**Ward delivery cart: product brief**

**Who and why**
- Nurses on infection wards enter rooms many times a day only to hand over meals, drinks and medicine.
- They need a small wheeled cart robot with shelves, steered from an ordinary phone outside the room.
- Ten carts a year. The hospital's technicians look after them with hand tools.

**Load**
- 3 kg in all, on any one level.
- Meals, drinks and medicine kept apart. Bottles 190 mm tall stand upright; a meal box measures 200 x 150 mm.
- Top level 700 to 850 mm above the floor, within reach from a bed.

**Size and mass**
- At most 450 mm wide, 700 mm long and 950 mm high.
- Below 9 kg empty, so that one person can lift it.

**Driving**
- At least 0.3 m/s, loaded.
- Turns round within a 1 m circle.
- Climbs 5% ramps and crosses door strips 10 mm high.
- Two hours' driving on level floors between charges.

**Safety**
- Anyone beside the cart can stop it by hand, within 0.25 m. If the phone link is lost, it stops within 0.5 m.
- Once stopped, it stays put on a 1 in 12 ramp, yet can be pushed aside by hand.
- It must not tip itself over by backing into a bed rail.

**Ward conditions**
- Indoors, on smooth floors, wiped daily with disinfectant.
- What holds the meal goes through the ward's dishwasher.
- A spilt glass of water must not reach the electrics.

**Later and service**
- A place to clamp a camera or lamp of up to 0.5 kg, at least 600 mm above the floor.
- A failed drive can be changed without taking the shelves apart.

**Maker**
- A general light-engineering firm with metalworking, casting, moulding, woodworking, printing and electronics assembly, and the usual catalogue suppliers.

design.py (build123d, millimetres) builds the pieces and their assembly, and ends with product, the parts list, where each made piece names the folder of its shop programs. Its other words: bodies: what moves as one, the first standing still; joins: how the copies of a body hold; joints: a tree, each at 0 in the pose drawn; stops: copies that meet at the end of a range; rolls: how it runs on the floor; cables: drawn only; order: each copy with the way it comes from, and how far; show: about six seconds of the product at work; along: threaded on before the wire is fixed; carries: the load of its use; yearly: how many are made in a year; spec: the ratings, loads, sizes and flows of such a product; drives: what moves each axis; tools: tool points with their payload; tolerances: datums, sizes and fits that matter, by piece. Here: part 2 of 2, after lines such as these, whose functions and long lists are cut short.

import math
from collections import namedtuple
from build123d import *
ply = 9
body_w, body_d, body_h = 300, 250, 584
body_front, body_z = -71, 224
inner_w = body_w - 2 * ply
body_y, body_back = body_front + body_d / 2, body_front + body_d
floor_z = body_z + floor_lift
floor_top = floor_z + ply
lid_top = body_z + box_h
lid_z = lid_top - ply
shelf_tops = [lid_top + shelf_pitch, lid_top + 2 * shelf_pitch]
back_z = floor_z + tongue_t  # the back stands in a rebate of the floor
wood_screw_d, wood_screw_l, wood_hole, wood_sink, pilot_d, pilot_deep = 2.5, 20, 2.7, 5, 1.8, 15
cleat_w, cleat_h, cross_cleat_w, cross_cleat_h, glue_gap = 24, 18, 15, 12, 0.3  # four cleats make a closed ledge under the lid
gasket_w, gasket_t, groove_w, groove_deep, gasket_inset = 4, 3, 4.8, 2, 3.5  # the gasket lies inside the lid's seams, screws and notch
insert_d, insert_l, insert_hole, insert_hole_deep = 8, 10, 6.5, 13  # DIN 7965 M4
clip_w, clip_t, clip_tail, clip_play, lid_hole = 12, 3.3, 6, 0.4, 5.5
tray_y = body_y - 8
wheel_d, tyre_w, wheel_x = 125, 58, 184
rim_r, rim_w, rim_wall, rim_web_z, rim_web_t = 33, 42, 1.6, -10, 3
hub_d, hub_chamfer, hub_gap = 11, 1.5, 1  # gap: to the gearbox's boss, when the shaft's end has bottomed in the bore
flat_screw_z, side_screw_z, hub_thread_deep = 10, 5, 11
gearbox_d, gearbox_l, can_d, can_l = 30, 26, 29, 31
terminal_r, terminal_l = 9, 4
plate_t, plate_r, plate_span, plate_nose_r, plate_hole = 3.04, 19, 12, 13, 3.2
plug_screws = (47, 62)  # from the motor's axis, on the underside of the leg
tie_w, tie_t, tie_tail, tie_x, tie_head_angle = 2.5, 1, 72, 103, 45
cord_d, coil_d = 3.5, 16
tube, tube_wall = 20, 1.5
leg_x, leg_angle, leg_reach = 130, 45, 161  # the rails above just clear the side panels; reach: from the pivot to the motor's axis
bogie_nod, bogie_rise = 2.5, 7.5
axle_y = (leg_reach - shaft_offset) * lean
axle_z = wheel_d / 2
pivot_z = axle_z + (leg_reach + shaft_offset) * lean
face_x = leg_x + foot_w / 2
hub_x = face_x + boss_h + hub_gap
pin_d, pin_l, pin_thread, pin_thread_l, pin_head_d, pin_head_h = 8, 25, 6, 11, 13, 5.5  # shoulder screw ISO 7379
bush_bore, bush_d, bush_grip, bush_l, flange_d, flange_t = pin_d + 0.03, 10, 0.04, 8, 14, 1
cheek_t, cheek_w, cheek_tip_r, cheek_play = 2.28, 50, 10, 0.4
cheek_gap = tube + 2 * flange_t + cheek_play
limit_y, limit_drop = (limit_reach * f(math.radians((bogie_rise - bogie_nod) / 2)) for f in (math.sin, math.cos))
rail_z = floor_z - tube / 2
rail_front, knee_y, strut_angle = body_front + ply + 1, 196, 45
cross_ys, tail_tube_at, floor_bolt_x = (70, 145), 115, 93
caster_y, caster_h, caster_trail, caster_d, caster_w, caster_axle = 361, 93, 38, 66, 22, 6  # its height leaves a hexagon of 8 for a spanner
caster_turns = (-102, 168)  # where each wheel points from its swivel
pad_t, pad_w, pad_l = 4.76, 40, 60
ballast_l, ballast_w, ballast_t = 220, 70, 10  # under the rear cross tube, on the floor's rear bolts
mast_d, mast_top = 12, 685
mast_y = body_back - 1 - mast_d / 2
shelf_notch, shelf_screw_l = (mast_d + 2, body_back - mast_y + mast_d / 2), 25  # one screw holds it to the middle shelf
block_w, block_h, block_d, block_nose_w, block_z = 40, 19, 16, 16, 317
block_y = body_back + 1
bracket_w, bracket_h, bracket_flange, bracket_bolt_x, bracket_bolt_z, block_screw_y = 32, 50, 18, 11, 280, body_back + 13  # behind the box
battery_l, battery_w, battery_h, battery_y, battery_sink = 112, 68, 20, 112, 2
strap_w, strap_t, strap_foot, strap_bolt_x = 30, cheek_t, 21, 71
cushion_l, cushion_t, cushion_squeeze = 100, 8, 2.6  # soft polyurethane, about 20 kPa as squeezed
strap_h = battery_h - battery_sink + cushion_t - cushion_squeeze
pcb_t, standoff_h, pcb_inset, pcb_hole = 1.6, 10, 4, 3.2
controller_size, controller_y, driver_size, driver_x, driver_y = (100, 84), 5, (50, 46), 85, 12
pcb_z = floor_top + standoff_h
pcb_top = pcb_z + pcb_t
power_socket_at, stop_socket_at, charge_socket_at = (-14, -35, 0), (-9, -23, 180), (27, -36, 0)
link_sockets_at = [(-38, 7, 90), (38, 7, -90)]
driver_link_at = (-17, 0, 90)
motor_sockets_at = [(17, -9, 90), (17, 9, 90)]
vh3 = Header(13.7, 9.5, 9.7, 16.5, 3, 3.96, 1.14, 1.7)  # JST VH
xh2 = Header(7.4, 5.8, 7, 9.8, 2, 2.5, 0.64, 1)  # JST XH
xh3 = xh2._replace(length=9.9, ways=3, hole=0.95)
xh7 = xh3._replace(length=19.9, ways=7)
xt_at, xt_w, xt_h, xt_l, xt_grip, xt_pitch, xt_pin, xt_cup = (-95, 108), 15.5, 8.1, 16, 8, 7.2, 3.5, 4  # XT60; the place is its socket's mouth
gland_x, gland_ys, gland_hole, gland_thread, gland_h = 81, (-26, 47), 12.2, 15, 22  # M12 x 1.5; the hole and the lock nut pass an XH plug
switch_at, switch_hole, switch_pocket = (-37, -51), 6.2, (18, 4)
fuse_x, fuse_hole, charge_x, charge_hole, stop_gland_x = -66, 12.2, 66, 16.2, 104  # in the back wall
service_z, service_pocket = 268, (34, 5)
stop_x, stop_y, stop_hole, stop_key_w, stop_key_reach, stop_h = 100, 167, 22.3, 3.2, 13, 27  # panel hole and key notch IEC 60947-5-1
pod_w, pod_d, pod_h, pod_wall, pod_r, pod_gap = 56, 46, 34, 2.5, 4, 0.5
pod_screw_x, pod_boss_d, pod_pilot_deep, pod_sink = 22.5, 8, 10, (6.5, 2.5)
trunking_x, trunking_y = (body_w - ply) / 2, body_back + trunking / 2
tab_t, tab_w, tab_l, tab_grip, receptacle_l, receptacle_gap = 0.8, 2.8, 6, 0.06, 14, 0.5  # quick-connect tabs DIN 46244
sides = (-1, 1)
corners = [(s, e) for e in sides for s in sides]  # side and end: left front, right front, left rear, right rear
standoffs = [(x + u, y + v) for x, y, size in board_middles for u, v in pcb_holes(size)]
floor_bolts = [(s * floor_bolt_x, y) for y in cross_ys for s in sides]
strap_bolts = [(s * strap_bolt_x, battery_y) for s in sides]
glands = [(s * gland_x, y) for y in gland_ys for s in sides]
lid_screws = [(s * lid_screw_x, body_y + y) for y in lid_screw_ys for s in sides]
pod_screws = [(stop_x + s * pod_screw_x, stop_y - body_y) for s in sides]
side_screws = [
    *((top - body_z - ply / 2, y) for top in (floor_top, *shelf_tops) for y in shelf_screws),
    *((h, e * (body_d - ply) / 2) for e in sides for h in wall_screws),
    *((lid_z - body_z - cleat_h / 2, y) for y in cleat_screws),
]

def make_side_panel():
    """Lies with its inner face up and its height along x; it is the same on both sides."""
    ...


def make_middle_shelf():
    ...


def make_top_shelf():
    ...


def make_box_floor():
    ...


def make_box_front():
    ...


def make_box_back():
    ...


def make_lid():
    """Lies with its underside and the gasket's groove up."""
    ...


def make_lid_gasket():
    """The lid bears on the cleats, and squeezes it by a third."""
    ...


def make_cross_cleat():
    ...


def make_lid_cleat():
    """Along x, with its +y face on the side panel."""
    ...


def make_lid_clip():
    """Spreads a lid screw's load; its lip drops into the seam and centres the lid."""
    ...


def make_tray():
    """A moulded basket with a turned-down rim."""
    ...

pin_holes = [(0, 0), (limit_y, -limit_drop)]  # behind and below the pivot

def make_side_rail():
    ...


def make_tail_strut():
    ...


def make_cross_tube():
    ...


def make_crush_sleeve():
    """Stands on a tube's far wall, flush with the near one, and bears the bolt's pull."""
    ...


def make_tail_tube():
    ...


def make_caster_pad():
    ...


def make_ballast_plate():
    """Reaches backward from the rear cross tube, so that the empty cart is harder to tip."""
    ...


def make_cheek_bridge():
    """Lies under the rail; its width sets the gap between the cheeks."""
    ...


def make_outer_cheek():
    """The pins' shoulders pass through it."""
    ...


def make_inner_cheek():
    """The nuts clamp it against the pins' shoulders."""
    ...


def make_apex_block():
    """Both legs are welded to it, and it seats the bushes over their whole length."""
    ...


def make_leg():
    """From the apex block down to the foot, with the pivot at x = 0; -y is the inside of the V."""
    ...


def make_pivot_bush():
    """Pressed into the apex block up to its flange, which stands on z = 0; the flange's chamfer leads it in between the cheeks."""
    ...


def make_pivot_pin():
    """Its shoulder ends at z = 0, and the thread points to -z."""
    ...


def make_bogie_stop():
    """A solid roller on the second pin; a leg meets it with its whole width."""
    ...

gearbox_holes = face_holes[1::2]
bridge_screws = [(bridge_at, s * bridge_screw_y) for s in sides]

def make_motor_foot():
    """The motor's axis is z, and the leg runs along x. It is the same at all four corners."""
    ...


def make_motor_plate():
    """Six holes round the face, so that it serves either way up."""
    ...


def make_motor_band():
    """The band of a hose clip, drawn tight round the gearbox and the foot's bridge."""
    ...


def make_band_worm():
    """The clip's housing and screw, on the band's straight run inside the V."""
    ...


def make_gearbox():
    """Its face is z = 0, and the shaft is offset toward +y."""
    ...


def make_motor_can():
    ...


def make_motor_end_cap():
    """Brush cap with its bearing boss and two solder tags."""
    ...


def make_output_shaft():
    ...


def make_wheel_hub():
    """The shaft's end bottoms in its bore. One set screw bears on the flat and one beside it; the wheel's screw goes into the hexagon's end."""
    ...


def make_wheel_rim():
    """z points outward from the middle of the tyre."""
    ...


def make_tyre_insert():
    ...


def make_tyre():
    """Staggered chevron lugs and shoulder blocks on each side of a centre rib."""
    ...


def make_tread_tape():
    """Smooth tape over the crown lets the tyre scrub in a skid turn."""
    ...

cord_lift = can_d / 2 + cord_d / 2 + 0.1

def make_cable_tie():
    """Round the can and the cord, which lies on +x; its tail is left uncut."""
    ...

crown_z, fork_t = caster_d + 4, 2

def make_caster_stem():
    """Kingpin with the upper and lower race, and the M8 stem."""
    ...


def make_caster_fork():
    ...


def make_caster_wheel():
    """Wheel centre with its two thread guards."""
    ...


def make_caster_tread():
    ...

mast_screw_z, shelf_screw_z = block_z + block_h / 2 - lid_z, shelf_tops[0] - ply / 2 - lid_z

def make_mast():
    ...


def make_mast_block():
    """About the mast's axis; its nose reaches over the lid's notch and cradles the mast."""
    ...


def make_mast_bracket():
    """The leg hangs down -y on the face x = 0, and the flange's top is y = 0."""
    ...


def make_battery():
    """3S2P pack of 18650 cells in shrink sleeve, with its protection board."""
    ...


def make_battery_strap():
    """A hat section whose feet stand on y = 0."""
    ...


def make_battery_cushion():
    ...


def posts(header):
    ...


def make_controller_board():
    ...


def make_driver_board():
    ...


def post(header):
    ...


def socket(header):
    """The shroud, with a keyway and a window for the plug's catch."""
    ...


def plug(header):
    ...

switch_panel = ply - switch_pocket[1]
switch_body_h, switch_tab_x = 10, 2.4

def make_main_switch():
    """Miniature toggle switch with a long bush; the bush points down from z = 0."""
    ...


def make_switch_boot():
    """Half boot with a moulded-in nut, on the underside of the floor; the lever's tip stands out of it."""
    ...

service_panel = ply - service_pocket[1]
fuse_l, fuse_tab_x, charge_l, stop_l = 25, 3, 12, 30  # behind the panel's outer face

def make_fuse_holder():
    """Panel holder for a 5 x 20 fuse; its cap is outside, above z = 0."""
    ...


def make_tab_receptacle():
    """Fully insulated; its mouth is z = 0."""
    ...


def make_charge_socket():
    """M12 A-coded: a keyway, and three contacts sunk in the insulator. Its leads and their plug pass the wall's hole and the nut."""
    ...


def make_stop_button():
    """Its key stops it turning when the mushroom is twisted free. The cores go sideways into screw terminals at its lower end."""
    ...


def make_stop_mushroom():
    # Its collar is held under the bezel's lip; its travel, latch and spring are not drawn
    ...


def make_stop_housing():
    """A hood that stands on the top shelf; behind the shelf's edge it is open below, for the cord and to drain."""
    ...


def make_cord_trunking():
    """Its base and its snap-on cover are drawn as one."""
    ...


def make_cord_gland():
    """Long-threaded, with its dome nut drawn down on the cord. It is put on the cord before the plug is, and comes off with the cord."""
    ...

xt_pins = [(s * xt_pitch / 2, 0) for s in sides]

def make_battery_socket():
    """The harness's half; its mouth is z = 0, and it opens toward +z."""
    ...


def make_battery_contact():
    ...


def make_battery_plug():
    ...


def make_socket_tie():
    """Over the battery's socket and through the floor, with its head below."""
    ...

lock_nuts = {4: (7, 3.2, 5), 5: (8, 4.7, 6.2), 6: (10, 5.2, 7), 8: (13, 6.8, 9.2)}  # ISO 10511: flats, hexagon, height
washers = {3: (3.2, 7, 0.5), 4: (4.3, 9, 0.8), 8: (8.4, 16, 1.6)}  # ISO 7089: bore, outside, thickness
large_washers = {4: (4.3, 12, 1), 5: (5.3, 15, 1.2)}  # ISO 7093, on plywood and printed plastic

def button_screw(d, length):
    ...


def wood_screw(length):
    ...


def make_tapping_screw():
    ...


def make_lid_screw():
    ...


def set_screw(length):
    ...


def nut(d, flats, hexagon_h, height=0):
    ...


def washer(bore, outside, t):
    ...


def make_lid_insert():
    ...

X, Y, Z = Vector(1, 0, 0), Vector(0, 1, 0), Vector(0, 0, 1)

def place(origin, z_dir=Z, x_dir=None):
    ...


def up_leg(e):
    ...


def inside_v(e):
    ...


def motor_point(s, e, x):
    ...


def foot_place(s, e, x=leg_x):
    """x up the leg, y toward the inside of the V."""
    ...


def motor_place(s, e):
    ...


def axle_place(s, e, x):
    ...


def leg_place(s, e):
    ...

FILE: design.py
def caster_place(s):
    return Pos(s * leg_x, caster_y, 0) * Rot(0, 0, caster_turns[s > 0])


def cord_way(e):
    """From a can's axis to where its cord lies under the tie."""
    angle = math.radians(17 if e < 0 else 160)
    return Vector(0, math.cos(angle), math.sin(angle))


def on_board(board, at):
    return board * Pos(at[0], at[1], pcb_t) * Rot(0, 0, at[2])


knee = Vector(0, knee_y, rail_z)
down_strut = Vector(0, math.cos(math.radians(strut_angle)), -math.sin(math.radians(strut_angle)))
pin_places = [place((s * (leg_x - cheek_gap / 2), y, pivot_z + z), X * s) for s in sides for y, z in pin_holes]
outer_cheek_places, inner_cheek_places = ([place((s * (leg_x + f * (cheek_gap + cheek_t) / 2) - cheek_t / 2, 0, pivot_z), X, Y) for s in sides] for f in (1, -1))
controller_place = Pos(0, controller_y, pcb_z)
driver_places = [Pos(s * driver_x, driver_y, pcb_z) * Rot(0, 0, 90 - 90 * s) for s in sides]
xt_place = place((*xt_at, floor_top + xt_h / 2), -Y, X)
power_place, stop_lead_place, charge_lead_place = (on_board(controller_place, at) for at in (power_socket_at, stop_socket_at, charge_socket_at))
link_places = [on_board(controller_place, at) for at in link_sockets_at] + [on_board(board, driver_link_at) for board in driver_places]
motor_socket_places = [on_board(driver_places[s > 0], motor_sockets_at[s * e > 0]) for s, e in corners]
caster_wheel_places = [caster_place(s) * Pos(caster_trail, 0, caster_d / 2) * Rot(90, 0, 0) for s in sides]
switch_place = Pos(*switch_at, floor_z + switch_panel)
fuse_place, charge_place, stop_gland_place = (place((x, body_back, service_z), Y, X) for x in (fuse_x, charge_x, stop_gland_x))
pod_place = Pos(stop_x, stop_y, shelf_tops[1])
stop_place = pod_place * Pos(0, 0, pod_h)
behind_wall = place((0, 0, -service_panel), -Z)
receptacle_places = [
    *(fuse_place * place((s * fuse_tab_x, 0, -fuse_l - receptacle_gap), -Z, X) for s in sides),
    *(switch_place * Pos(s * switch_tab_x, 0, switch_body_h + receptacle_gap) for s in sides),
]
bracket_points = [Vector(s * bracket_bolt_x, body_back, bracket_bolt_z) for s in sides]

if __name__ == "__main__":
    side_panel, cleat, cross_cleat, clip, insert, lid_screw = make_side_panel(), make_lid_cleat(), make_cross_cleat(), make_lid_clip(), make_lid_insert(), make_lid_screw()
    rail, strut, cross_tube, pad, crush_sleeve = make_side_rail(), make_tail_strut(), make_cross_tube(), make_caster_pad(), make_crush_sleeve()
    bridge, outer_cheek, inner_cheek = make_cheek_bridge(), make_outer_cheek(), make_inner_cheek()
    apex, leg, bush, pin, bogie_stop = make_apex_block(), make_leg(), make_pivot_bush(), make_pivot_pin(), make_bogie_stop()
    foot, plate, band, worm, tie = make_motor_foot(), make_motor_plate(), make_motor_band(), make_band_worm(), make_cable_tie()
    gearbox, can, end_cap, shaft = make_gearbox(), make_motor_can(), make_motor_end_cap(), make_output_shaft()
    hub, rim, tyre, foam, tape = make_wheel_hub(), make_wheel_rim(), make_tyre(), make_tyre_insert(), make_tread_tape()
    stem, fork, caster_wheel, tread = make_caster_stem(), make_caster_fork(), make_caster_wheel(), make_caster_tread()
    driver, gland, gland_nut, standoff, tapping = make_driver_board(), make_cord_gland(), nut(12, 17, 5), nut(3, 5.5, standoff_h), make_tapping_screw()
    long_set_screw, short_set_screw, contact = set_screw(4), set_screw(3), make_battery_contact()
    link_socket, link_plug, motor_socket, motor_plug, vh_post, xh_post = socket(xh7), plug(xh7), socket(xh2), plug(xh2), post(vh3), post(xh2)
    body_screw, receptacle = wood_screw(wood_screw_l), make_tab_receptacle()
    m3x6, m3x14, m4x12, m4x20, m5x40, m5x50 = (button_screw(*size) for size in ((3, 6), (3, 14), (4, 12), (4, 20), (5, 40), (5, 50)))
    nut4, nut5, nut6, nut8 = (nut(d, *lock_nuts[d]) for d in (4, 5, 6, 8))
    washer3, washer4, washer8, large4, large5 = (washer(*size) for size in (*washers.values(), *large_washers.values()))
    t3, t4, t8, large_t4, large_t5 = (size[2] for size in (*washers.values(), *large_washers.values()))
    side_places = [place((s * body_w / 2, body_y, body_z), X * -s, Z) for s in sides]

    assembly = Compound(children=[
        *[place((s * leg_x, 0, rail_z), X, Y) * rail for s in sides],  # Side rail
        *[place(knee + X * s * leg_x, X, down_strut) * strut for s in sides],  # Tail strut
        *[Pos(0, y, rail_z) * cross_tube for y in cross_ys],  # Cross tube
        place(knee + down_strut * tail_tube_at, X.cross(down_strut), X) * make_tail_tube(),  # Tail tube-1
        *[Pos(x, y, floor_z) * crush_sleeve for x, y in floor_bolts],  # Crush sleeve
        *[Pos(s * leg_x, caster_y, caster_h) * pad for s in sides],  # Caster pad
        *[Pos(s * leg_x, 0, floor_z - tube - pad_t) * bridge for s in sides],  # Cheek bridge
        *[at * outer_cheek for at in outer_cheek_places],  # Outer cheek
        *[at * inner_cheek for at in inner_cheek_places],  # Inner cheek
        *[at * pin for at in pin_places],  # Pivot pin
        *[at * place((0, 0, -cheek_t), -Z) * nut6 for at in pin_places],  # Pivot nut
        *[place((s * leg_x, limit_y, pivot_z - limit_drop), X) * bogie_stop for s in sides],  # Bogie stop
        *[leg_place(s, -1) * apex for s in sides],  # Apex block
        *[leg_place(s, e) * leg for s, e in corners],  # Leg
        *[place((s * leg_x + f * tube / 2, 0, pivot_z), X * f) * bush for s in sides for f in sides],  # Pivot bush
        *[foot_place(s, e) * foot for s, e in corners],  # Motor foot
        *[foot_place(s, e) * place((x, tube / 2, 0), Y) * tapping for s, e in corners for x in plug_screws],  # Foot screw
        *[foot_place(s, e, face_x + plate_t * (s != e)) * plate for s, e in corners],  # Motor plate
        *[foot_place(s, e, face_x + plate_t) * place((x, y, 0), Z * s * e) * tapping for s, e in corners for x, y in bridge_screws],  # Plate screw
        *[motor_place(s, e) * gearbox for s, e in corners],  # Gearbox
        *[motor_place(s, e) * can for s, e in corners],  # Motor can
        *[motor_place(s, e) * end_cap for s, e in corners],  # Motor end cap
        *[axle_place(s, e, face_x) * shaft for s, e in corners],  # Output shaft
        *[motor_place(s, e) * Pos(x, y, plate_t) * m3x6 for s, e in corners for x, y in gearbox_holes],  # Gearbox screw, thread lock
        *[foot_place(s, e) * band for s, e in corners],  # Motor band
        *[foot_place(s, e) * worm for s, e in corners],  # Band worm
        *[place(motor_point(s, e, tie_x), X, cord_way(e)) * tie for s, e in corners],  # Cable tie
        *[axle_place(s, e, hub_x) * hub for s, e in corners],  # Wheel hub
        *[axle_place(s, e, hub_x) * place((0, hub_d / 2, flat_screw_z), Y) * long_set_screw for s, e in corners],  # Flat set screw, thread lock
        *[axle_place(s, e, hub_x) * place((hub_d / 2, 0, side_screw_z), X) * short_set_screw for s, e in corners],  # Side set screw, thread lock
        *[axle_place(s, e, wheel_x) * rim for s, e in corners],  # Wheel rim
        *[axle_place(s, e, wheel_x) * tyre for s, e in corners],  # Tyre
        *[axle_place(s, e, wheel_x) * foam for s, e in corners],  # Tyre insert
        *[axle_place(s, e, wheel_x) * tape for s, e in corners],  # Tread tape
        *[axle_place(s, e, wheel_x + rim_web_z + rim_web_t) * washer4 for s, e in corners],  # Wheel washer
        *[axle_place(s, e, wheel_x + rim_web_z + rim_web_t + t4) * m4x12 for s, e in corners],  # Wheel screw, nylon patch
        *[Pos(s * leg_x, caster_y, 0) * stem for s in sides],  # Caster stem
        *[caster_place(s) * fork for s in sides],  # Caster fork
        *[at * caster_wheel for at in caster_wheel_places],  # Caster wheel
        *[at * tread for at in caster_wheel_places],  # Caster tread
        *[Pos(s * leg_x, caster_y, caster_h + pad_t) * washer8 for s in sides],  # Caster washer
        *[Pos(s * leg_x, caster_y, caster_h + pad_t + t8) * nut8 for s in sides],  # Caster nut
        Pos(0, 0, floor_z) * make_box_floor(),  # Box floor-1
        *[Pos(x, y, floor_top) * large5 for x, y in floor_bolts],  # Floor washer
        *[Pos(x, y, floor_top + large_t5) * m5x40 for x, y in floor_bolts[:2]],  # Floor bolt
        *[Pos(x, y, floor_top + large_t5) * m5x50 for x, y in floor_bolts[2:]],  # Ballast bolt
        Pos(0, cross_ys[1], floor_z - tube - ballast_t) * make_ballast_plate(),  # Ballast plate-1
        *[place((x, y, floor_z - tube - ballast_t * (y == cross_ys[1])), -Z) * nut5 for x, y in floor_bolts],  # Floor nut
        place((0, body_front, body_z), Y, -X) * make_box_front(),  # Box front-1
        place((0, body_back, back_z), -Y, X) * make_box_back(),  # Box back-1
        *[at * side_panel for at in side_places],  # Side panel
        Pos(0, body_y, shelf_tops[0] - ply) * make_middle_shelf(),  # Middle shelf-1
        Pos(0, body_y, shelf_tops[1] - ply) * make_top_shelf(),  # Top shelf-1
        *[place((s * (inner_w - cleat_w) / 2, body_y, lid_z - cleat_h / 2), Z, Y * -s) * cleat for s in sides],  # Lid cleat
        *[Pos(0, body_y + e * (body_d / 2 - ply - cross_cleat_w / 2), lid_z - cross_cleat_h / 2) * cross_cleat for e in sides],  # Cross cleat
        *[at * place((h, y, 0), -Z) * body_screw for at in side_places for h, y in side_screws],  # Body screw
        *[Pos(x, y, lid_z) * insert for x, y in lid_screws],  # Lid insert
        place((0, 0, lid_top), -Z, -X) * make_lid(),  # Lid-1
        Pos(0, 0, lid_z + groove_deep) * make_lid_gasket(),  # Lid gasket-1
        *[place((x, y, lid_top), Z, X * x) * clip for x, y in lid_screws],  # Lid clip
        *[Pos(x, y, lid_top + clip_t) * lid_screw for x, y in lid_screws],  # Lid screw
        Pos(0, tray_y, shelf_tops[1]) * make_tray(),  # Tray-1
        Pos(0, mast_y, lid_z) * make_mast(),  # Mast-1
        place((0, mast_y + mast_d / 2, lid_z + shelf_screw_z), Y) * wood_screw(shelf_screw_l),  # Shelf screw-1
        Pos(0, mast_y, block_z) * make_mast_block(),  # Mast block-1
        place((0, block_y + block_d, block_z + block_h / 2), Y) * large4,  # Mast washer-1
        place((0, block_y + block_d + large_t4, block_z + block_h / 2), Y) * button_screw(4, 25),  # Mast screw, nylon patch-1
        place((0, body_back, block_z), X, Y) * make_mast_bracket(),  # Mast bracket-1
        *[place((s * bracket_bolt_x, block_screw_y, block_z - cheek_t), -Z) * tapping for s in sides],  # Block screw
        *[place(p + Y * cheek_t, Y) * m4x20 for p in bracket_points],  # Bracket bolt
        *[place(p - Y * ply, -Y) * large4 for p in bracket_points],  # Bracket washer
        *[place(p - Y * (ply + large_t4), -Y) * nut4 for p in bracket_points],  # Bracket nut
        Pos(0, battery_y, floor_top - battery_sink) * make_battery(),  # Battery-1
        Pos(0, battery_y, floor_top + strap_h - cushion_t) * make_battery_cushion(),  # Battery cushion-1
        place((0, battery_y, floor_top), -Y, X) * make_battery_strap(),  # Battery strap-1
        *[Pos(x, y, floor_top + strap_t) * m4x20 for x, y in strap_bolts],  # Strap bolt
        *[place((x, y, floor_z), -Z) * large4 for x, y in strap_bolts],  # Strap washer
        *[place((x, y, floor_z - large_t4), -Z) * nut4 for x, y in strap_bolts],  # Strap nut
        *[Pos(x, y, floor_top) * standoff for x, y in standoffs],  # Standoff
        *[place((x, y, floor_z), -Z) * washer3 for x, y in standoffs],  # Standoff washer
        *[place((x, y, floor_z - t3), -Z) * m3x14 for x, y in standoffs],  # Standoff screw, thread lock
        controller_place * make_controller_board(),  # Controller board-1
        *[at * driver for at in driver_places],  # Driver board
        *[Pos(x, y, pcb_top) * m3x6 for x, y in standoffs],  # Board screw, thread lock
        power_place * socket(vh3),  # Power socket-1
        *[power_place * Pos(p) * vh_post for p in posts(vh3)],  # Power post
        power_place * plug(vh3),  # Power plug-1
        stop_lead_place * socket(xh2),  # Stop lead socket-1
        *[stop_lead_place * Pos(p) * xh_post for p in posts(xh2)],  # Stop lead post
        stop_lead_place * plug(xh2),  # Stop lead plug-1
        charge_lead_place * socket(xh3),  # Charge lead socket-1
        *[charge_lead_place * Pos(p) * xh_post for p in posts(xh3)],  # Charge lead post
        charge_lead_place * plug(xh3),  # Charge lead plug-1
        *[at * link_socket for at in link_places],  # Link socket
        *[at * Pos(p) * xh_post for at in link_places for p in posts(xh7)],  # Link post
        *[at * link_plug for at in link_places],  # Link plug
        *[at * motor_socket for at in motor_socket_places],  # Motor socket
        *[at * Pos(p) * xh_post for at in motor_socket_places for p in posts(xh2)],  # Motor post
        *[at * motor_plug for at in motor_socket_places],  # Motor plug
        xt_place * make_battery_socket(),  # Battery socket-1
        *[xt_place * Pos(p) * contact for p in xt_pins],  # Battery contact
        xt_place * make_battery_plug(),  # Battery plug-1
        xt_place * Pos(0, -xt_h / 2, -xt_l / 2) * make_socket_tie(),  # Socket tie-1
        *[place((x, y, floor_z), -Z) * gland for x, y in glands],  # Cord gland
        stop_gland_place * gland,  # Cord gland-5
        *[Pos(x, y, floor_top) * gland_nut for x, y in glands],  # Gland nut
        stop_gland_place * place((0, 0, -ply), -Z) * gland_nut,  # Gland nut-5
        switch_place * make_main_switch(),  # Main switch-1
        Pos(*switch_at, floor_z) * make_switch_boot(),  # Switch boot-1
        fuse_place * make_fuse_holder(),  # Fuse holder-1
        fuse_place * behind_wall * nut(12, 15, 3),  # Fuse holder nut-1
        *[at * receptacle for at in receptacle_places],  # Tab receptacle
        charge_place * make_charge_socket(),  # Charge socket-1
        charge_place * behind_wall * nut(16, 19, 4),  # Charge socket nut-1
        Pos(trunking_x, trunking_y, lid_top) * make_cord_trunking(),  # Cord trunking-1
        pod_place * make_stop_housing(),  # Stop housing-1
        *[place((x, body_y + y, shelf_tops[1] - ply + pod_sink[1]), -Z) * tapping for x, y in pod_screws],  # Housing screw
        stop_place * make_stop_button(),  # Stop button-1
        stop_place * make_stop_mushroom(),  # Stop mushroom-1
        stop_place * behind_wall * washer(22, 28, 7),  # Stop button ring-1
    ])


# ---------------------------------------------------------------- cables
def way(body, point, direction):
    return [body, [round(v, 2) for v in Vector(point)], [round(v, 3) for v in Vector(direction).normalized()]]


def coil(body, middle, steps, start):
    """Points, a quarter turn apart, of a coiled cord that hangs along the line through middle."""
    line, across, points, radius = Spline(*middle), Y, [], (coil_d - cord_d) / 2
    for k in range(steps + 1):
        along = line.tangent_at(k / steps)
        across = (across - along * across.dot(along)).normalized()
        out = across.rotate(Axis((0, 0, 0), along), start + 90 * k)
        points.append(way(body, line.position_at(k / steps) + out * radius, along * line.length / steps + along.cross(out) * math.pi / 2 * radius))
    return points


# How each cord hangs from its gland to its motor, its number of quarter turns, and the angle at which they start
hangs = [
    ([(-80, -34, 194), (-80, -46, 175), (-65, -59, 150), (-58, -73, 122), (-69, -84, 97), (-91, -90, 85)], 43, 330),
    ([(91, -31, 194), (108, -41, 191), (126, -53, 184), (121, -65, 158), (114, -75, 131), (108, -83, 98)], 64, 0),
    ([(-82, 48, 194), (-75, 52, 174), (-74, 62, 143), (-83, 73, 118), (-95, 78, 105)], 41, 150),
    ([(91, 47, 194), (113, 44, 191), (143, 47, 183), (162, 56, 160), (155, 69, 138), (131, 82, 137), (112, 80, 128), (108, 80, 106)], 73, 240),
]


def motor_cables(k):
    """A coiled two-core cord from the driver, through its gland and under the tie; then its two cores to the motor's tags."""
    (s, e), (x, y) = corners[k], glands[k]
    bogie, plug_top = bogies[s > 0], motor_socket_places[k].position + Z * xh2.top
    tied = motor_point(s, e, tie_x) + cord_way(e) * cord_lift
    end = tied - X * s * 12
    cord = [
        way("frame", plug_top, Z),
        way("frame", ((plug_top.X + x) / 2, (plug_top.Y + y) / 2, plug_top.Z + 16), (x - plug_top.X, y - plug_top.Y, 0)),
        way("frame", (x, y, floor_z + gland_thread), -Z),
        way("frame", (x, y, floor_z - gland_h), -Z),
        *coil(bogie, *hangs[k]),
        way(bogie, tied + X * s * 11 + cord_way(e) * 4 + Z * 10, -Z - cord_way(e) * 0.5),
        way(bogie, tied, X * -s),
        way(bogie, end, X * -s),
    ]
    tags = [(motor_place(s, e) * Pos(f * terminal_r, 0, -gearbox_l - can_l - terminal_l)).position for f in sides]
    cores = [[way(bogie, end, X * -s), way(bogie, (end + tag) / 2 - X * s * 9, tag - end - X * (tag - end).X), way(bogie, tag, X * s)] for tag in tags]
    return [{"d": cord_d, "finish": "white plastic", "through": cord}, *({"d": 1.4, "finish": "black plastic", "through": core} for core in cores)]


def lead(d, colour, *points):
    return {"d": d, "finish": f"{colour} plastic", "through": [way("frame", *p) for p in points]}


def wires(colours, starts, middle, ends):
    """AWG 22 leads side by side, from a part in the back wall down into its plug."""
    shifts = [X * 2 * ((len(colours) - 1) / 2 - k) for k in range(len(colours))]
    return [lead(1.6, colour, (starts + shift, -Y), *((Vector(p) + shift, along) for p, along in middle), (end, -Z)) for colour, shift, end in zip(colours, shifts, ends)]


def plug_tops(at, header):
    return [(at * Pos(x, y, header.top)).position for x, y in posts(header)]


def link_cable(k):
    a, b = (link_places[i].position + Z * xh7.top for i in (k, k + 2))
    return lead(5, "grey", (a, Z), ((a + b) / 2 + Z * (b - a).length / 2, b - a), (b, -Z))


def stop_cables():
    """A straight two-core cord from the controller, through its gland, round a drip loop and up the trunking; then its two cores to the button's terminals."""
    gland, top, bend = stop_gland_place.position, Vector(trunking_x, trunking_y, shelf_tops[1]), 12
    end = top + (Z - X) * bend - X * 3
    cord = lead(
        cord_d, "white",
        (stop_lead_place.position + Z * xh2.top, Z), ((-3, 0, 280), (0.3, 1, 0)), ((50, 85, 280), (1, 1, 0)),
        (gland - Y * gland_thread, Y), (gland + Y * gland_h, Y), ((121, 217, 264), X), ((139, 199, 272), (0.35, -0.8, 0.5)),
        ((trunking_x, trunking_y, lid_top - 10), Z), (top, Z), (end + X * 3, -X), (end, -X),
    )
    outward = [X.rotate(Axis.Z, angle) for angle in (35, 60)]
    return [cord, *(lead(1.4, "red", (end, -X), (stop_place.position + out * 10 - Z * (stop_l - 6), -out)) for out in outward)]


bogies = ["left bogie", "right bogie"]
wheels = ["left front wheel", "right front wheel", "left rear wheel", "right rear wheel"]
swivels = ["left caster swivel", "right caster swivel"]
rollers = ["left caster wheel", "right caster wheel"]
battery_leads = [Vector(-battery_l / 2, y, floor_top + 8) for y in (83, 89)]  # minus, plus
plug_cups, socket_cups = ([(xt_place * Pos(x, y, z)).position for x, y in xt_pins] for z in (xt_grip, -xt_l - xt_cup))
switched_in, minus_in, charge_out = plug_tops(power_place, vh3)
fuse_in, fuse_out, switch_in, switch_out = ((at * Pos(0, 0, receptacle_l)).position for at in receptacle_places)

# Supply rails
#   11.1 V, 5 Ah battery (own protection, 10 A): AWG 16 leads -> XT60; red -> 4 A slow fuse -> main switch (6 A) -> controller J1.1; black -> J1.2.
#     The harness is made on the bench, and is pushed onto the tabs of the fuse holder and the switch.
#   12 V, behind the controller's reverse-polarity MOSFET: the 5 V converter, and by J5, a white 2 x AWG 22 cord and the stop button the coil of the drive relay K1.
#   12 V motor rail, 2.9 A peak: through K1, by J2 and J3 and a grey 7 x AWG 24 link cable to each driver board
#     (12 V at 1.45 A peak, ground, forward, back, the current limit's level, and each motor's current).
#     K1 is in only while the cart is told to move. It also drops when the stop button is pressed, the charger's plug is in, the supply fails, or the phone is lost (half a second).
#     It then cuts the rail off, and the motors brake into 4.7 ohms for the 0.6 to 1 s that a capacitor holds Q3 on, with or without power.
#     After that the rail is open, and the cart can be pushed against its gears' drag alone. The rail bears 48 V, which the motors give at 2 m/s.
#   5 V, 0.5 A: step-down converter on the controller, for the Arduino Nano, the Bluetooth module and the current limit's level.
#   Charging, 12.6 V at 2 A, from the cart's own constant-current, constant-voltage charger, whose keyed plug alone fits the rear socket:
#     J4.1 -> 2.6 A resettable fuse -> blocking diode -> J1.3 -> fuse -> battery, so the socket is dead when open. The plug joins J4.3 to minus, which holds K1 off.
# Motors, 0.65 A rated, by a white coiled 2 x AWG 22 cord; the left ones' cores are crossed at the tags, so that IN2 backs on both sides
#   left driver U2, J3 -> left front; U1, J2 -> left rear; right driver U1, J2 -> right front; U2, J3 -> right rear.
#   Each bridge holds its motor to 0.7 A, so a blocked one stays near its rating. While both sides back, a gate on the controller lowers that to 0.34 A:
#     13 N in all, where it takes 21 N at the top shelf to tip the empty cart over its front wheels. Neither limit depends on the firmware.
#   There are no encoders, holding brakes or fans: it takes about 0.2 N m to turn a gear motor from its wheel, which holds the loaded cart on a ramp of 1 in 12.
# The controller reads the battery's voltage, the motor rail's (so that it waits for a new command after a stop), the Bluetooth module's link state,
#   and the four motors' currents: one that stays at its limit for 2 s is blocked, and ends the move.
cables = [
    *(cable for k in range(4) for cable in motor_cables(k)),
    link_cable(0),
    link_cable(1),
    *(lead(2.4, colour, (start, -X), (cup, Y)) for colour, start, cup in zip(("black", "red"), battery_leads, plug_cups)),
    lead(2.4, "red", (socket_cups[1], Y), ((-91, 138, 253), Z), ((-90, 126, 268), -Y), ((-79, 114, 270), X), ((-69, 126, 269), Y), (fuse_in, Y)),
    lead(2.4, "red", (fuse_out, -Y), ((-60, 100, 274), -Y), ((-51, 30, 268), -Y), ((-51, 0, 268), -Y), ((-46, -38, 280), (0.35, -1, 0)), (switch_in, -Z)),
    lead(2.4, "red", (switch_out, Z), ((-26, -40, 278), (1, 1.2, 0)), (switched_in, -Z)),
    lead(1.6, "red", (switch_in, Z), ((-24, -44, 285), (1, 0.6, 0)), (charge_out, -Z)),
    lead(2.4, "black", (socket_cups[0], Y), ((-99, 139, 254), Z), ((-98, 122, 278), -Y), ((-60, 66, 286), (1, -0.8, 0)), ((-15, 20, 286), -Y), ((-15, -12, 286), -Y), (minus_in, -Z)),
    *stop_cables(),
    *wires(("blue", "black", "red"), Vector(charge_x, body_back - charge_l, service_z), [((63, 110, 269), (-0.15, -1, 0)), ((53, 40, 266), -Y), ((53, 4, 266), -Y), ((32, -18, 278), (-0.6, -1, 0.1))], plug_tops(charge_lead_place, xh3)[::-1]),
]


# ---------------------------------------------------------------- pieces, bodies and order
def copies(name, *numbers):
    return [f"{name}-{n}" for n in numbers]


def share(name, k, each):
    """The copies that belong to corner or side k, which has so many of them."""
    return copies(name, *range(k * each + 1, (k + 1) * each + 1))


def every(name, count):
    return share(name, 0, count)


def put(names, direction=None, travel=40, **more):
    names = [names] if isinstance(names, str) else names
    return {"put": names, **({"from": list(Vector(direction)), "travel": travel} if direction else {}), **more}


def thread(d, pitch, start, end, male=False):
    return {"male": male, "d": d, "pitch": pitch, "from": list(start), "to": list(end)}


def made(name, material, finish, **more):
    return name, {"folder": name.lower().replace(" ", "_"), "material": material, "finish": finish, **more}


def bought(name, what, finish=None, material=None, grams=None, **more):
    return name, {"bought": what, **{k: v for k, v in (("finish", finish), ("material", material), ("grams", grams)) if v}, **more}


gearbox_screw, flat_screw, side_screw, standoff_screw, board_screw = (f"{n} screw, thread lock" for n in ("Gearbox", "Flat set", "Side set", "Standoff", "Board"))
wheel_screw, mast_screw = (f"{n} screw, nylon patch" for n in ("Wheel", "Mast"))  # liquid thread lock would crack the rim and the block
white, bright = "#e9e6e6 paint", "anodised aluminium"
# A motor of 8400 rpm and 5.5 mN m behind five spur stages (60%); its output bearings take 60 N at 20 mm from the face
gearmotor = "30 mm brushed DC gear motor 12 V 5 W, 150:1, 56 rpm, 0.5 N m, hardened 5 x 15 D shaft in two ball bearings, 100 nF suppression capacitor"
off_road_wheel = "off-road wheel 125 x 58 with 12 mm hexagon"
caster = "swivel caster 66 x 22 with ball race and M8 stem, 40 kg"
hose_clip = "worm-drive hose clip DIN 3017, 32-50 x 12"
connectors = [("Power", vh3, 1, 1.5), ("Link", xh7, 4, 1), ("Motor", xh2, 4, 0.4), ("Stop lead", xh2, 1, 0.4), ("Charge lead", xh3, 1, 0.5)]  # with count and grams
jst = {vh3: ("VH", "3 ways, 10 A"), xh2: ("XH", "2 ways, 3 A"), xh3: ("XH", "3 ways, 3 A"), xh7: ("XH", "7 ways, 3 A")}
xt60_socket = "XT60 connector, male, 30 A"
fuse_holder = "panel fuse holder 5 x 20 with 2.8 mm tabs and 4 A slow fuse"
stop_button = "emergency stop button, 22 mm, with 40 mm latching mushroom, one opening contact 24 V 3 A, and screw terminals"

pieces = dict([
    *(made(n, "plywood", white) for n in ("Side panel", "Middle shelf", "Top shelf", "Box floor", "Box front", "Box back", "Lid")),
    *(made(n, "beech", white) for n in ("Lid cleat", "Cross cleat")),
    made("Lid clip", "PETG", "white plastic"),
    *(made(n, "aluminium 6063-T6", bright) for n in ("Side rail", "Tail strut", "Cross tube", "Tail tube", "Leg", "Apex block")),
    *(made(n, "aluminium 5052-H32", bright) for n in ("Caster pad", "Cheek bridge", "Outer cheek", "Inner cheek", "Motor plate", "Battery strap")),
    made("Crush sleeve", "aluminium 6061-T6", "aluminium"),
    made("Ballast plate", "steel", "black paint"),
    made("Pivot bush", "phosphor bronze", "bronze"),
    made("Bogie stop", "acetal (POM)", "black plastic"),
    made("Motor foot", "PA12", "#45464b plastic"),
    made("Wheel hub", "brass C360", "brass"),
    made("Mast", "aluminium 6061-T6", "#8d8b8a anodised aluminium"),
    made("Mast block", "PETG", "#ddd0c0 plastic"),
    made("Stop housing", "PETG", "yellow plastic"),
    made("Mast bracket", "aluminium 5052-H32", "black paint"),
    made("Battery cushion", "foam", "black foam"),
    made("Controller board", "FR4", "green"),
    made("Driver board", "FR4", "green"),
    bought("Gearbox", gearmotor, "steel", "steel", 66, threads=[thread(3, 0.5, (x, y, 0), (x, y, -4)) for x, y in gearbox_holes]),

    bought("Motor can", gearmotor, "#c9b945 brass", "steel", 72),
    bought("Motor end cap", gearmotor, "#d9cfc6 plastic", "PA6", 4),
    bought("Output shaft", gearmotor, "stainless steel", "stainless steel 420", 4.5),
    bought("Motor band", hose_clip, "stainless steel", "stainless steel 304", 9, flexible=True),
    bought("Band worm", hose_clip, "stainless steel", "stainless steel 304", 7),
    bought("Cable tie", "cable tie 2.5 x 200", "white plastic", "PA6", 0.6, flexible=True),
    bought("Wheel rim", off_road_wheel, "black plastic", "ABS", 32),
    bought("Tyre", off_road_wheel, "black rubber", "rubber", 100),
    bought("Tyre insert", off_road_wheel, "grey foam", "foam", 8),
    bought("Tread tape", "PVC adhesive tape 15 mm, two turns", "#232c5c plastic", "PVC", 2, flexible=True),
    bought("Caster stem", caster, "zinc steel", "steel", 50, threads=[thread(8, 1.25, (0, 0, caster_h), (0, 0, caster_h + 18), male=True)]),
    bought("Caster fork", caster, "zinc steel", "steel", 95),
    bought("Caster wheel", caster, "#a9aaa6 plastic", "PP", 28),
    bought("Caster tread", caster, "#5a5b57 rubber", "TPE", 22),
    bought("Pivot pin", "shoulder screw ISO 7379, 8 x 25 with M6 thread", "blackened steel", "steel", threads=[thread(pin_thread, 1, (0, 0, 0), (0, 0, -pin_thread_l), male=True)]),
    bought("Tray", "slotted storage basket 250 x 190 x 39, food-grade polypropylene, dishwasher-proof", "white plastic", "PP"),
    bought("Lid gasket", "self-adhesive closed-cell EPDM sponge strip 4 x 3, butted and glued to a ring", "black foam", "foam"),
    bought("Battery", "lithium-ion battery 11.1 V 5 Ah (3S2P 18650) with protection board and its thermistor", "blue plastic", "PVC", 300),  # the material is its sleeve's
    bought("Main switch", "miniature toggle switch SPST 12 V 6 A with 2.8 mm tabs, M6 x 0.75 bush", "black plastic", "PA6", 5, threads=[thread(6, 0.75, (0, 0, 0), (0, 0, -10), male=True)]),
    bought("Switch boot", "half boot with M6 x 0.75 nut, for toggle switches", "black rubber", "silicone", 2, threads=[thread(6, 0.75, (0, 0, 0), (0, 0, -6))]),
    bought("Fuse holder", fuse_holder, "black plastic", "PBT-GF30", 6, threads=[thread(12, 1, (0, 0, 0), (0, 0, -11), male=True)]),
    bought("Fuse holder nut", "panel nut M12 x 1", "black plastic", "PA6", 1, threads=[thread(12, 1, (0, 0, 0), (0, 0, 3))]),
    bought("Tab receptacle", "insulated crimp receptacle 2.8 x 0.8, DIN 46247", "red plastic", "PA6", 0.6),
    bought("Charge socket", "panel socket M12 A-coded, 3 female contacts, 4 A, with leads and M16 x 1.5 thread", "nickel", "brass", 18, threads=[thread(16, 1.5, (0, 0, 0), (0, 0, -charge_l), male=True)]),
    bought("Charge socket nut", "panel nut M16 x 1.5", "nickel", "brass", 3, threads=[thread(16, 1.5, (0, 0, 0), (0, 0, 4))]),
    bought("Stop button", stop_button, "yellow plastic", "PA6", 22, threads=[thread(22, 1, (0, 0, 0), (0, 0, -14), male=True)]),
    bought("Stop mushroom", stop_button, "red plastic", "PA6", 10),
    bought("Cord trunking", "mini trunking 10 x 10 with snap-on cover and self-adhesive foam tape, cut to length", "white plastic", "PVC"),
    bought("Stop button ring", "knurled panel ring M22 x 1", "black plastic", "PA6", 2, threads=[thread(22, 1, (0, 0, 0), (0, 0, 7))]),
    *(bought(f"{kind} socket", "JST {} shrouded header, {}".format(*jst[header]), "white plastic", "PA6", grams) for kind, header, _, grams in connectors),
    *(bought(f"{kind} post", "JST {} shrouded header, {}".format(*jst[header]), "tin", "brass") for kind, header, _, _ in connectors),
    *(bought(f"{kind} plug", "JST {} plug, {}".format(*jst[header]), "white plastic", "PA6", grams) for kind, header, _, grams in connectors),
    bought("Battery socket", xt60_socket, "yellow plastic", "PA6", 1.5),
    bought("Battery contact", xt60_socket, "brass", "brass"),
    bought("Battery plug", "XT60 connector, female, 30 A", "yellow plastic", "PA6", 3),
    bought("Socket tie", "cable tie 2.5 x 100", "white plastic", "PA6", 0.3, flexible=True),
    bought("Cord gland", "cable gland M12 x 1.5 with 15 mm thread, for cords of 3 to 6.5", "grey plastic", "PA6", 4, threads=[thread(12, 1.5, (0, 0, 0), (0, 0, -gland_thread), male=True)]),
    bought("Gland nut", "lock nut M12 x 1.5 for cable glands", "grey plastic", "PA6", 1, threads=[thread(12, 1.5, (0, 0, 0), (0, 0, 5))]),
    bought("Standoff", "hexagon standoff M3 x 10, tapped through", "brass", "brass", 1.6, threads=[thread(3, 0.5, (0, 0, 0), (0, 0, standoff_h))]),
    bought("Lid insert", "screw-in insert for wood DIN 7965 M4 x 10", "brass", "brass", 2.5, threads=[thread(4, 0.7, (0, 0, 0), (0, 0, -insert_l)), thread(insert_d, -2.5, (0, 0, 0), (0, 0, -insert_l), male=True)]),
    bought("Body screw", f"WOOD {wood_screw_d}x{wood_screw_l}"),
    bought("Shelf screw", f"WOOD {wood_screw_d}x{shelf_screw_l}"),
    bought("Lid screw", "ISO10642 M4x20"),
    bought(flat_screw, "ISO4026 M3x4"),
    bought(side_screw, "ISO4026 M3x3"),
    *(bought(n, "TAPPING 2.9x13") for n in ("Foot screw", "Plate screw", "Block screw", "Housing screw")),
    *(bought(n, "ISO7380 M3x6") for n in (gearbox_screw, board_screw)),
    bought(standoff_screw, "ISO7380 M3x14"),
    bought(wheel_screw, "ISO7380 M4x12"),
    *(bought(n, "ISO7380 M4x20") for n in ("Bracket bolt", "Strap bolt")),
    bought(mast_screw, "ISO7380 M4x25"),
    bought("Floor bolt", "ISO7380 M5x40"),
    bought("Ballast bolt", "ISO7380 M5x50"),
    *(bought(n, "ISO10511 M4") for n in ("Bracket nut", "Strap nut")),
    bought("Floor nut", "ISO7040 M5"),
    bought("Pivot nut", "ISO7040 M6"),
    bought("Caster nut", "ISO7040 M8"),
    bought("Standoff washer", "ISO7089 M3"),
    bought("Wheel washer", "ISO7089 M4"),
    *(bought(n, "large washer ISO 7093, 4.3 x 12 x 1", "zinc steel", "steel") for n in ("Bracket washer", "Strap washer", "Mast washer")),
    bought("Floor washer", "large washer ISO 7093, 5.3 x 15 x 1.2", "zinc steel", "steel"),
    bought("Caster washer", "ISO7089 M8"),
])

at_foot = [("Motor foot", 1), ("Foot screw", 2), ("Motor plate", 1), ("Plate screw", 2), ("Gearbox", 1), ("Motor can", 1), ("Motor end cap", 1), (gearbox_screw, 3), ("Motor band", 1), ("Band worm", 1), ("Cable tie", 1)]
at_wheel = [("Output shaft", 1), ("Wheel hub", 1), (flat_screw, 1), (side_screw, 1), ("Wheel rim", 1), ("Tyre", 1), ("Tyre insert", 1), ("Tread tape", 1), ("Wheel washer", 1), (wheel_screw, 1)]
bodies = {
    "frame": ["Side rail-1"],
    **{bogies[i]: [f"Apex block-{i + 1}", *copies("Leg", i + 1, i + 3), *share("Pivot bush", i, 2), *(c for k in (i, i + 2) for n, each in at_foot for c in share(n, k, each))] for i in range(2)},
    **{wheels[k]: [c for n, each in at_wheel for c in share(n, k, each)] for k in range(4)},
    **{swivels[i]: [f"Caster fork-{i + 1}"] for i in range(2)},
    **{rollers[i]: [f"Caster wheel-{i + 1}", f"Caster tread-{i + 1}"] for i in range(2)},
}


def header_parts(kind, k):
    ways = next(header.ways for name, header, _, _ in connectors if name == kind)
    return [f"{kind} socket-{k + 1}", *share(f"{kind} post", k, ways)]


board_headers = {
    "Controller board-1": [*(header_parts(kind, 0) for kind in ("Power", "Stop lead", "Charge lead", "Link")), header_parts("Link", 1)],
    **{f"Driver board-{i + 1}": [header_parts("Link", i + 2), header_parts("Motor", i), header_parts("Motor", i + 2)] for i in range(2)},
}

joins = [
    # The frame and the bogies are TIG welded; the beads, dressed flat beside the bushes and under the floor, are not drawn
    *([a, f"{b}-{n}", "weld"] for n in (1, 2) for a, b in (("Cross tube-1", "Side rail"), ("Cross tube-2", "Side rail"), ("Tail tube-1", "Tail strut"))),
    *([f"{a}-{n}", f"{b}-{n}", "weld"] for n in (1, 2) for a, b in (("Tail strut", "Side rail"), ("Caster pad", "Tail strut"), ("Cheek bridge", "Side rail"), ("Outer cheek", "Cheek bridge"), ("Inner cheek", "Cheek bridge"))),
    *([leg, f"Apex block-{n}", "weld"] for n in (1, 2) for leg in copies("Leg", n, n + 2)),
    *([bush, f"Apex block-{i + 1}", "press"] for i in range(2) for bush in share("Pivot bush", i, 2)),
    *([f"Motor band-{n}", f"{b}-{n}", "clamp"] for n in range(1, 5) for b in ("Gearbox", "Motor foot")),
    *([f"Cable tie-{n}", f"Motor can-{n}", "tie"] for n in range(1, 5)),
    *([f"Tread tape-{n}", f"Tyre-{n}", "glue"] for n in range(1, 5)),
    *([f"{a}-1", f"Side panel-{n}", "glue"] for n in (1, 2) for a in ("Box floor", "Box front", "Box back", "Middle shelf", "Top shelf")),
    *([f"Lid cleat-{n}", f"Side panel-{n}", "glue"] for n in (1, 2)),
    *([f"{a}-1", "Box floor-1", "glue"] for a in ("Box front", "Box back")),
    *([cleat, wall, "glue"] for cleat, wall in zip(every("Cross cleat", 2), ("Box front-1", "Box back-1"))),  # the glue also fills the joints at the cleats' ends
    ["Lid gasket-1", "Lid-1", "glue"],
    ["Cord trunking-1", "Side panel-2", "glue"],
    *([f"Tab receptacle-{n}", "Fuse holder-1" if n < 3 else "Main switch-1", "press"] for n in range(1, 5)),  # their sprung lips are not drawn
    ["Tray-1", "Top shelf-1", "rests"],
    ["Battery cushion-1", "Battery strap-1", "glue"],
    *(["Socket tie-1", held, "tie"] for held in ("Battery socket-1", "Box floor-1")),
    *(["Battery plug-1", pin, "press"] for pin in every("Battery contact", 2)),  # split sprung pins
    *([pin, board, "solder"] for board, headers in board_headers.items() for _, *pins in headers for pin in pins),
    *([f"{kind} plug-{n}", f"{kind} socket-{n}", "snap"] for kind, _, count, _ in connectors for n in range(1, count + 1)),
]


def drive_steps(k):
    """The gearmotor, with its cord, gland and plug, takes its plate on the bench; both then go onto the foot."""
    (s, e), n = corners[k], k + 1
    return [
        put(f"Motor foot-{n}", -up_leg(e), 45),
        put(share("Foot screw", k, 2), inside_v(e), 20),
        {"group": f"drive {n}", "steps": [
            put([f"{p}-{n}" for p in ("Gearbox", "Motor can", "Motor end cap", "Output shaft")]),
            put(f"Motor plate-{n}", X * s, 20),
            put(share(gearbox_screw, k, 3), X * s, 20),
        ]},
        put(f"@drive {n}", -up_leg(e), 50),
        put(f"Motor band-{n}", in_place="threaded"),
        put(f"Band worm-{n}", inside_v(e), 15),  # it comes riveted to its band
        put(share("Plate screw", k, 2), X * s, 20),
        put(f"Cable tie-{n}", in_place="tied"),
    ]


def fork_steps(i):
    """Welded on the bench, then to its rail; the pins' holes are drilled once the frame is welded."""
    s, n = sides[i], i + 1
    return [
        {"group": f"fork {n}", "steps": [put(f"Cheek bridge-{n}"), put(f"Outer cheek-{n}", X * s, 20), put(f"Inner cheek-{n}", X * -s, 20)]},
        put(f"@fork {n}", -Z, 20),
    ]


def bogie_steps(i):
    """The bogie is built aside and goes up between its cheeks; then the stop goes up into its V."""
    s, n, (pivot_pin, stop_pin) = sides[i], i + 1, share("Pivot pin", i, 2)
    return [
        {"group": bogies[i], "steps": [
            put(f"Apex block-{n}"),
            put(f"Leg-{n}", -up_leg(-1), 30),
            put(f"Leg-{n + 2}", -up_leg(1), 30),
            *(put(bush, X * f, 20) for bush, f in zip(share("Pivot bush", i, 2), sides)),
            *drive_steps(i),
            *drive_steps(i + 2),
        ]},
        put(f"@{bogies[i]}", -Z, 70),
        put(pivot_pin, X * s),
        put(f"Bogie stop-{n}", -Z, 30),
        put(stop_pin, X * s),
        put(share("Pivot nut", i, 2), X * -s, 15),
        put([f"Caster {p}-{n}" for p in ("stem", "fork", "wheel", "tread")], -Z, 30),
        put(f"Caster washer-{n}", Z, 20),
        put(f"Caster nut-{n}", Z, 20),
    ]


def wheel_steps(k):
    (s, e), n = corners[k], k + 1
    return [
        put(f"Wheel hub-{n}", X * s, 20),
        put(f"{flat_screw}-{n}", inside_v(e), 10),
        put(f"{side_screw}-{n}", inside_v(e).cross(X * s), 10),
        put([f"{p}-{n}" for p in ("Wheel rim", "Tyre", "Tyre insert")], X * s, 50),
        put(f"Wheel washer-{n}", X * s),
        put(f"{wheel_screw}-{n}", X * s, 50),
        put(f"Tread tape-{n}", in_place="wound"),
    ]


def side_steps(i):
    s, n, screws = sides[i], i + 1, share("Body screw", i, len(side_screws))
    return [
        {"group": f"side {n}", "steps": [
            put(f"Lid cleat-{n}"),
            put(copies("Lid insert", n, n + 2), Z, 20),
            put(f"Side panel-{n}", X * s, 20),
            put(screws[-2:], X * s, 25),
        ]},
        put(f"@side {n}", X * s, 40),
    ]


def into_box(names, *off_seat, up=90):
    """From the front, over the wall and down through the open top; then these moves, backward, take it to its seat."""
    return put(names, path=[*(list(move) for move in off_seat), [0, 0, up], [0, -270, 0]])


def board_steps(board):
    return [{"group": board, "steps": [put(board), *(put(header, Z, 15) for header in board_headers[board])]}, into_box(f"@{board}")]


def carcass_steps():
    """On the bench, with the front edges against a fence. Each board is screwed to the first side as it goes in; the second side closes them."""
    first, second = (share("Body screw", i, len(side_screws)) for i in range(2))
    return [
        *side_steps(0),
        put("Box floor-1", X, 30),
        put(first[0:3], -X, 25),
        {"group": "back", "steps": [put("Box back-1"), put("Cross cleat-2", -Y, 20)]},
        put("@back", Y, 30),
        put(first[9:11], -X, 25),
        {"group": "front", "steps": [put("Box front-1"), put("Cross cleat-1", Y, 20)]},
        put("@front", -Y, 30),
        put(first[11:13], -X, 25),
        put("Middle shelf-1", X, 300),
        put(first[3:6], -X, 25),
        put("Top shelf-1", X, 300),
        put(first[6:9], -X, 25),
        *side_steps(1),
        put(second[:-2], X, 25),
    ]


# Tighten the pivot nuts to 3 N m, the floor bolts to 1.2, and M4 on plywood or plastic to 0.6.
order = [
    put("Side rail-1"),
    put("Tail strut-1", down_strut, 30),
    put([*every("Cross tube", 2), "Tail tube-1"], X, 30),
    put("Side rail-2", X, 30),
    put("Tail strut-2", X, 30),
    put(every("Caster pad", 2), -Z, 20),
    *fork_steps(0),
    *fork_steps(1),
    put(every("Crush sleeve", 4), Z, 25),
    *bogie_steps(0),
    *bogie_steps(1),
    *(step for k in range(4) for step in wheel_steps(k)),
    {"group": "body", "steps": [
        *carcass_steps(),
        put(["Fuse holder-1", "Charge socket-1"], Y),
        {"group": "stop", "steps": [
            put("Stop housing-1"),
            put(["Stop button-1", "Stop mushroom-1"], Z),
            put("Stop button ring-1", -Z),
        ]},
        put("@stop", Z, 50),
        put(every("Housing screw", 2), -Z, 20),
        put("Cord trunking-1", Y, 20),
        put("Cord gland-5", Y, 20),  # the stop cord's plug goes through the hole ahead of it
        into_box(["Fuse holder nut-1", "Charge socket nut-1", "Gland nut-5"], -40 * Y),
        into_box("Main switch-1", 33 * Z, 20 * Y),
        put("Switch boot-1", -Z, 25),
        {"group": "mast", "steps": [
            put("Mast block-1"),
            put("Mast bracket-1", -Z, 20),
            put(every("Block screw", 2), -Z, 20),
            put("Mast-1", -Y, 20),
            put("Mast washer-1", Y, 15),
            put(f"{mast_screw}-1", Y),
        ]},
        put("@mast", Y, 40),
        put(every("Bracket bolt", 2), Y, 25),
        into_box(every("Bracket washer", 2), -25 * Y),
        into_box(every("Bracket nut", 2), -25 * Y),
        put("Shelf screw-1", Y, 30),
        into_box(every("Standoff", 12)),
        put(every("Standoff washer", 12), -Z, 10),
        put(every(standoff_screw, 12), -Z, 20),
        *(step for board in board_headers for step in board_steps(board)),
        into_box(every(board_screw, 12)),
        into_box(["Battery socket-1", *every("Battery contact", 2)]),
        put("Socket tie-1", in_place="tied"),
        into_box("Battery-1"),
        {"group": "strap", "steps": [put("Battery strap-1"), put("Battery cushion-1", -Z, 30)]},
        into_box("@strap"),
        into_box(every("Strap bolt", 2), up=110),
        put(every("Strap washer", 2), -Z, 15),
        put(every("Strap nut", 2), -Z, 15),
    ]},
    put("@body", Z, 50),
    into_box(every("Floor washer", 4)),
    into_box([*every("Floor bolt", 2), *every("Ballast bolt", 2)], up=130),
    put("Ballast plate-1", -Z, 25),
    put(every("Floor nut", 4), -Z, 20),
    put(every("Cord gland", 4), -Z, 20),  # each cord's plug goes up through the hole ahead of its gland, and the nut goes on over it
    into_box(every("Gland nut", 4)),
    into_box(share("Tab receptacle", 0, 2), -10 * Y),
    into_box(share("Tab receptacle", 1, 2), 25 * Z, 20 * Y),
    into_box([plug for kind, _, count, _ in connectors for plug in every(f"{kind} plug", count)]),
    into_box("Battery plug-1", -12 * Y),
    {"group": "lid", "steps": [put("Lid-1"), put("Lid gasket-1", -Z, 10)]},
    put("@lid", path=[[0, 0, 40], [0, -270, 0]]),
    put(every("Lid clip", 4), Z, 15),
    put(every("Lid screw", 4), Z, 25),
    put("Tray-1", Z, 50),
]


def driven(mm, covered):
    """So far forward of the start; the caster wheels roll along the whole way covered."""
    return {"roll": mm, **dict.fromkeys(rollers, round(math.degrees(2 * covered / caster_d)))}


def trailing(angle):
    """Both caster wheels swung to this angle from their swivels."""
    return {swivels[i]: (angle - turn + 180) % 360 - 180 for i, turn in enumerate(caster_turns)}


wheel_rpm, wheel_torque, wheel_peak = 56, 0.5, 0.55  # at 12 V, the peak at the bridges' current limit; a half-empty pack gives 52 rpm
payload = 3  # kg in all, on any of the three levels

product = {
    "name": "Hospital meal delivery cart robot",
    "yearly": 10,
    "pieces": pieces,
    "bodies": bodies,
    "joins": joins,
    "joints": [
        # A bogie rocks where the floor is uneven; the body rests on the two pivots and the casters
        *({"name": bogies[i], "type": "hinge", "on": "frame", "moves": bogies[i], "at": [s * leg_x, 0, pivot_z], "axis": [1, 0, 0], "range": [-bogie_nod, bogie_rise]} for i, s in enumerate(sides)),
        *({"name": wheels[k], "type": "hinge", "on": bogies[s > 0], "moves": wheels[k], "at": [s * wheel_x, e * axle_y, axle_z], "axis": [1, 0, 0]} for k, (s, e) in enumerate(corners)),
        *({"name": swivels[i], "type": "hinge", "on": "frame", "moves": swivels[i], "at": [s * leg_x, caster_y, crown_z + 6], "axis": [0, 0, 1]} for i, s in enumerate(sides)),
        *({"name": rollers[i], "type": "hinge", "on": swivels[i], "moves": rollers[i], "at": list(at.position), "axis": list(Plane(at).z_dir)} for i, at in enumerate(caster_wheel_places)),
    ],
    "stops": [{"joint": bogies[s > 0], "at": -bogie_nod if e > 0 else bogie_rise, "between": [f"Leg-{k + 1}", f"Bogie stop-{(s > 0) + 1}"]} for k, (s, e) in enumerate(corners)],
    "drives": [{"joint": wheels[k], "by": [f"Gearbox-{k + 1}", f"Output shaft-{k + 1}"], "rated": wheel_torque, "peak": wheel_peak, "speed": 6 * wheel_rpm} for k in range(4)],
    "rolls": {"along": [0, -1, 0], "wheels": [[wheels[k], f"Tread tape-{k + 1}", f"Tyre-{k + 1}"] for k in range(4)]},
    "tools": [{"on": "Middle shelf-1", "at": [0, body_y, shelf_tops[0]], "payload_kg": payload}],
    "carries": [{"on": [level], "newtons": 10 * payload} for level in ("Lid-1", "Middle shelf-1", "Top shelf-1")],
    "tolerances": {
        "Pivot bush": {"features": [{"at": [(bush_d + bush_grip) / 2, 0, -bush_l / 2], "size": "js7"}, {"at": [bush_bore / 2, 0, -bush_l / 2], "size": "H7"}]},
    },
    "cables": cables,
    "order": order,
    "show": [
        {"move": {**driven(80, 80), **trailing(90)}, "seconds": 0.7},
        {"move": driven(700, 700), "seconds": 1.7, "steady": True},
        {"move": driven(780, 780), "seconds": 0.7},
        {"move": {**driven(700, 860), **trailing(-90)}, "seconds": 0.7},
        {"move": driven(80, 1480), "seconds": 1.7, "steady": True},
        {"move": driven(0, 1560), "seconds": 0.6},
    ],
    "spec": {
        "size": [2 * wheel_x + tyre_w, None, shelf_tops[1] + pod_h + stop_h],
        "grams": 8500,
        "volts": 11.1,
        "watts": 32,  # all four motors at their rating; on a level floor it draws about 12
        "run_hours": 2,
    },
}
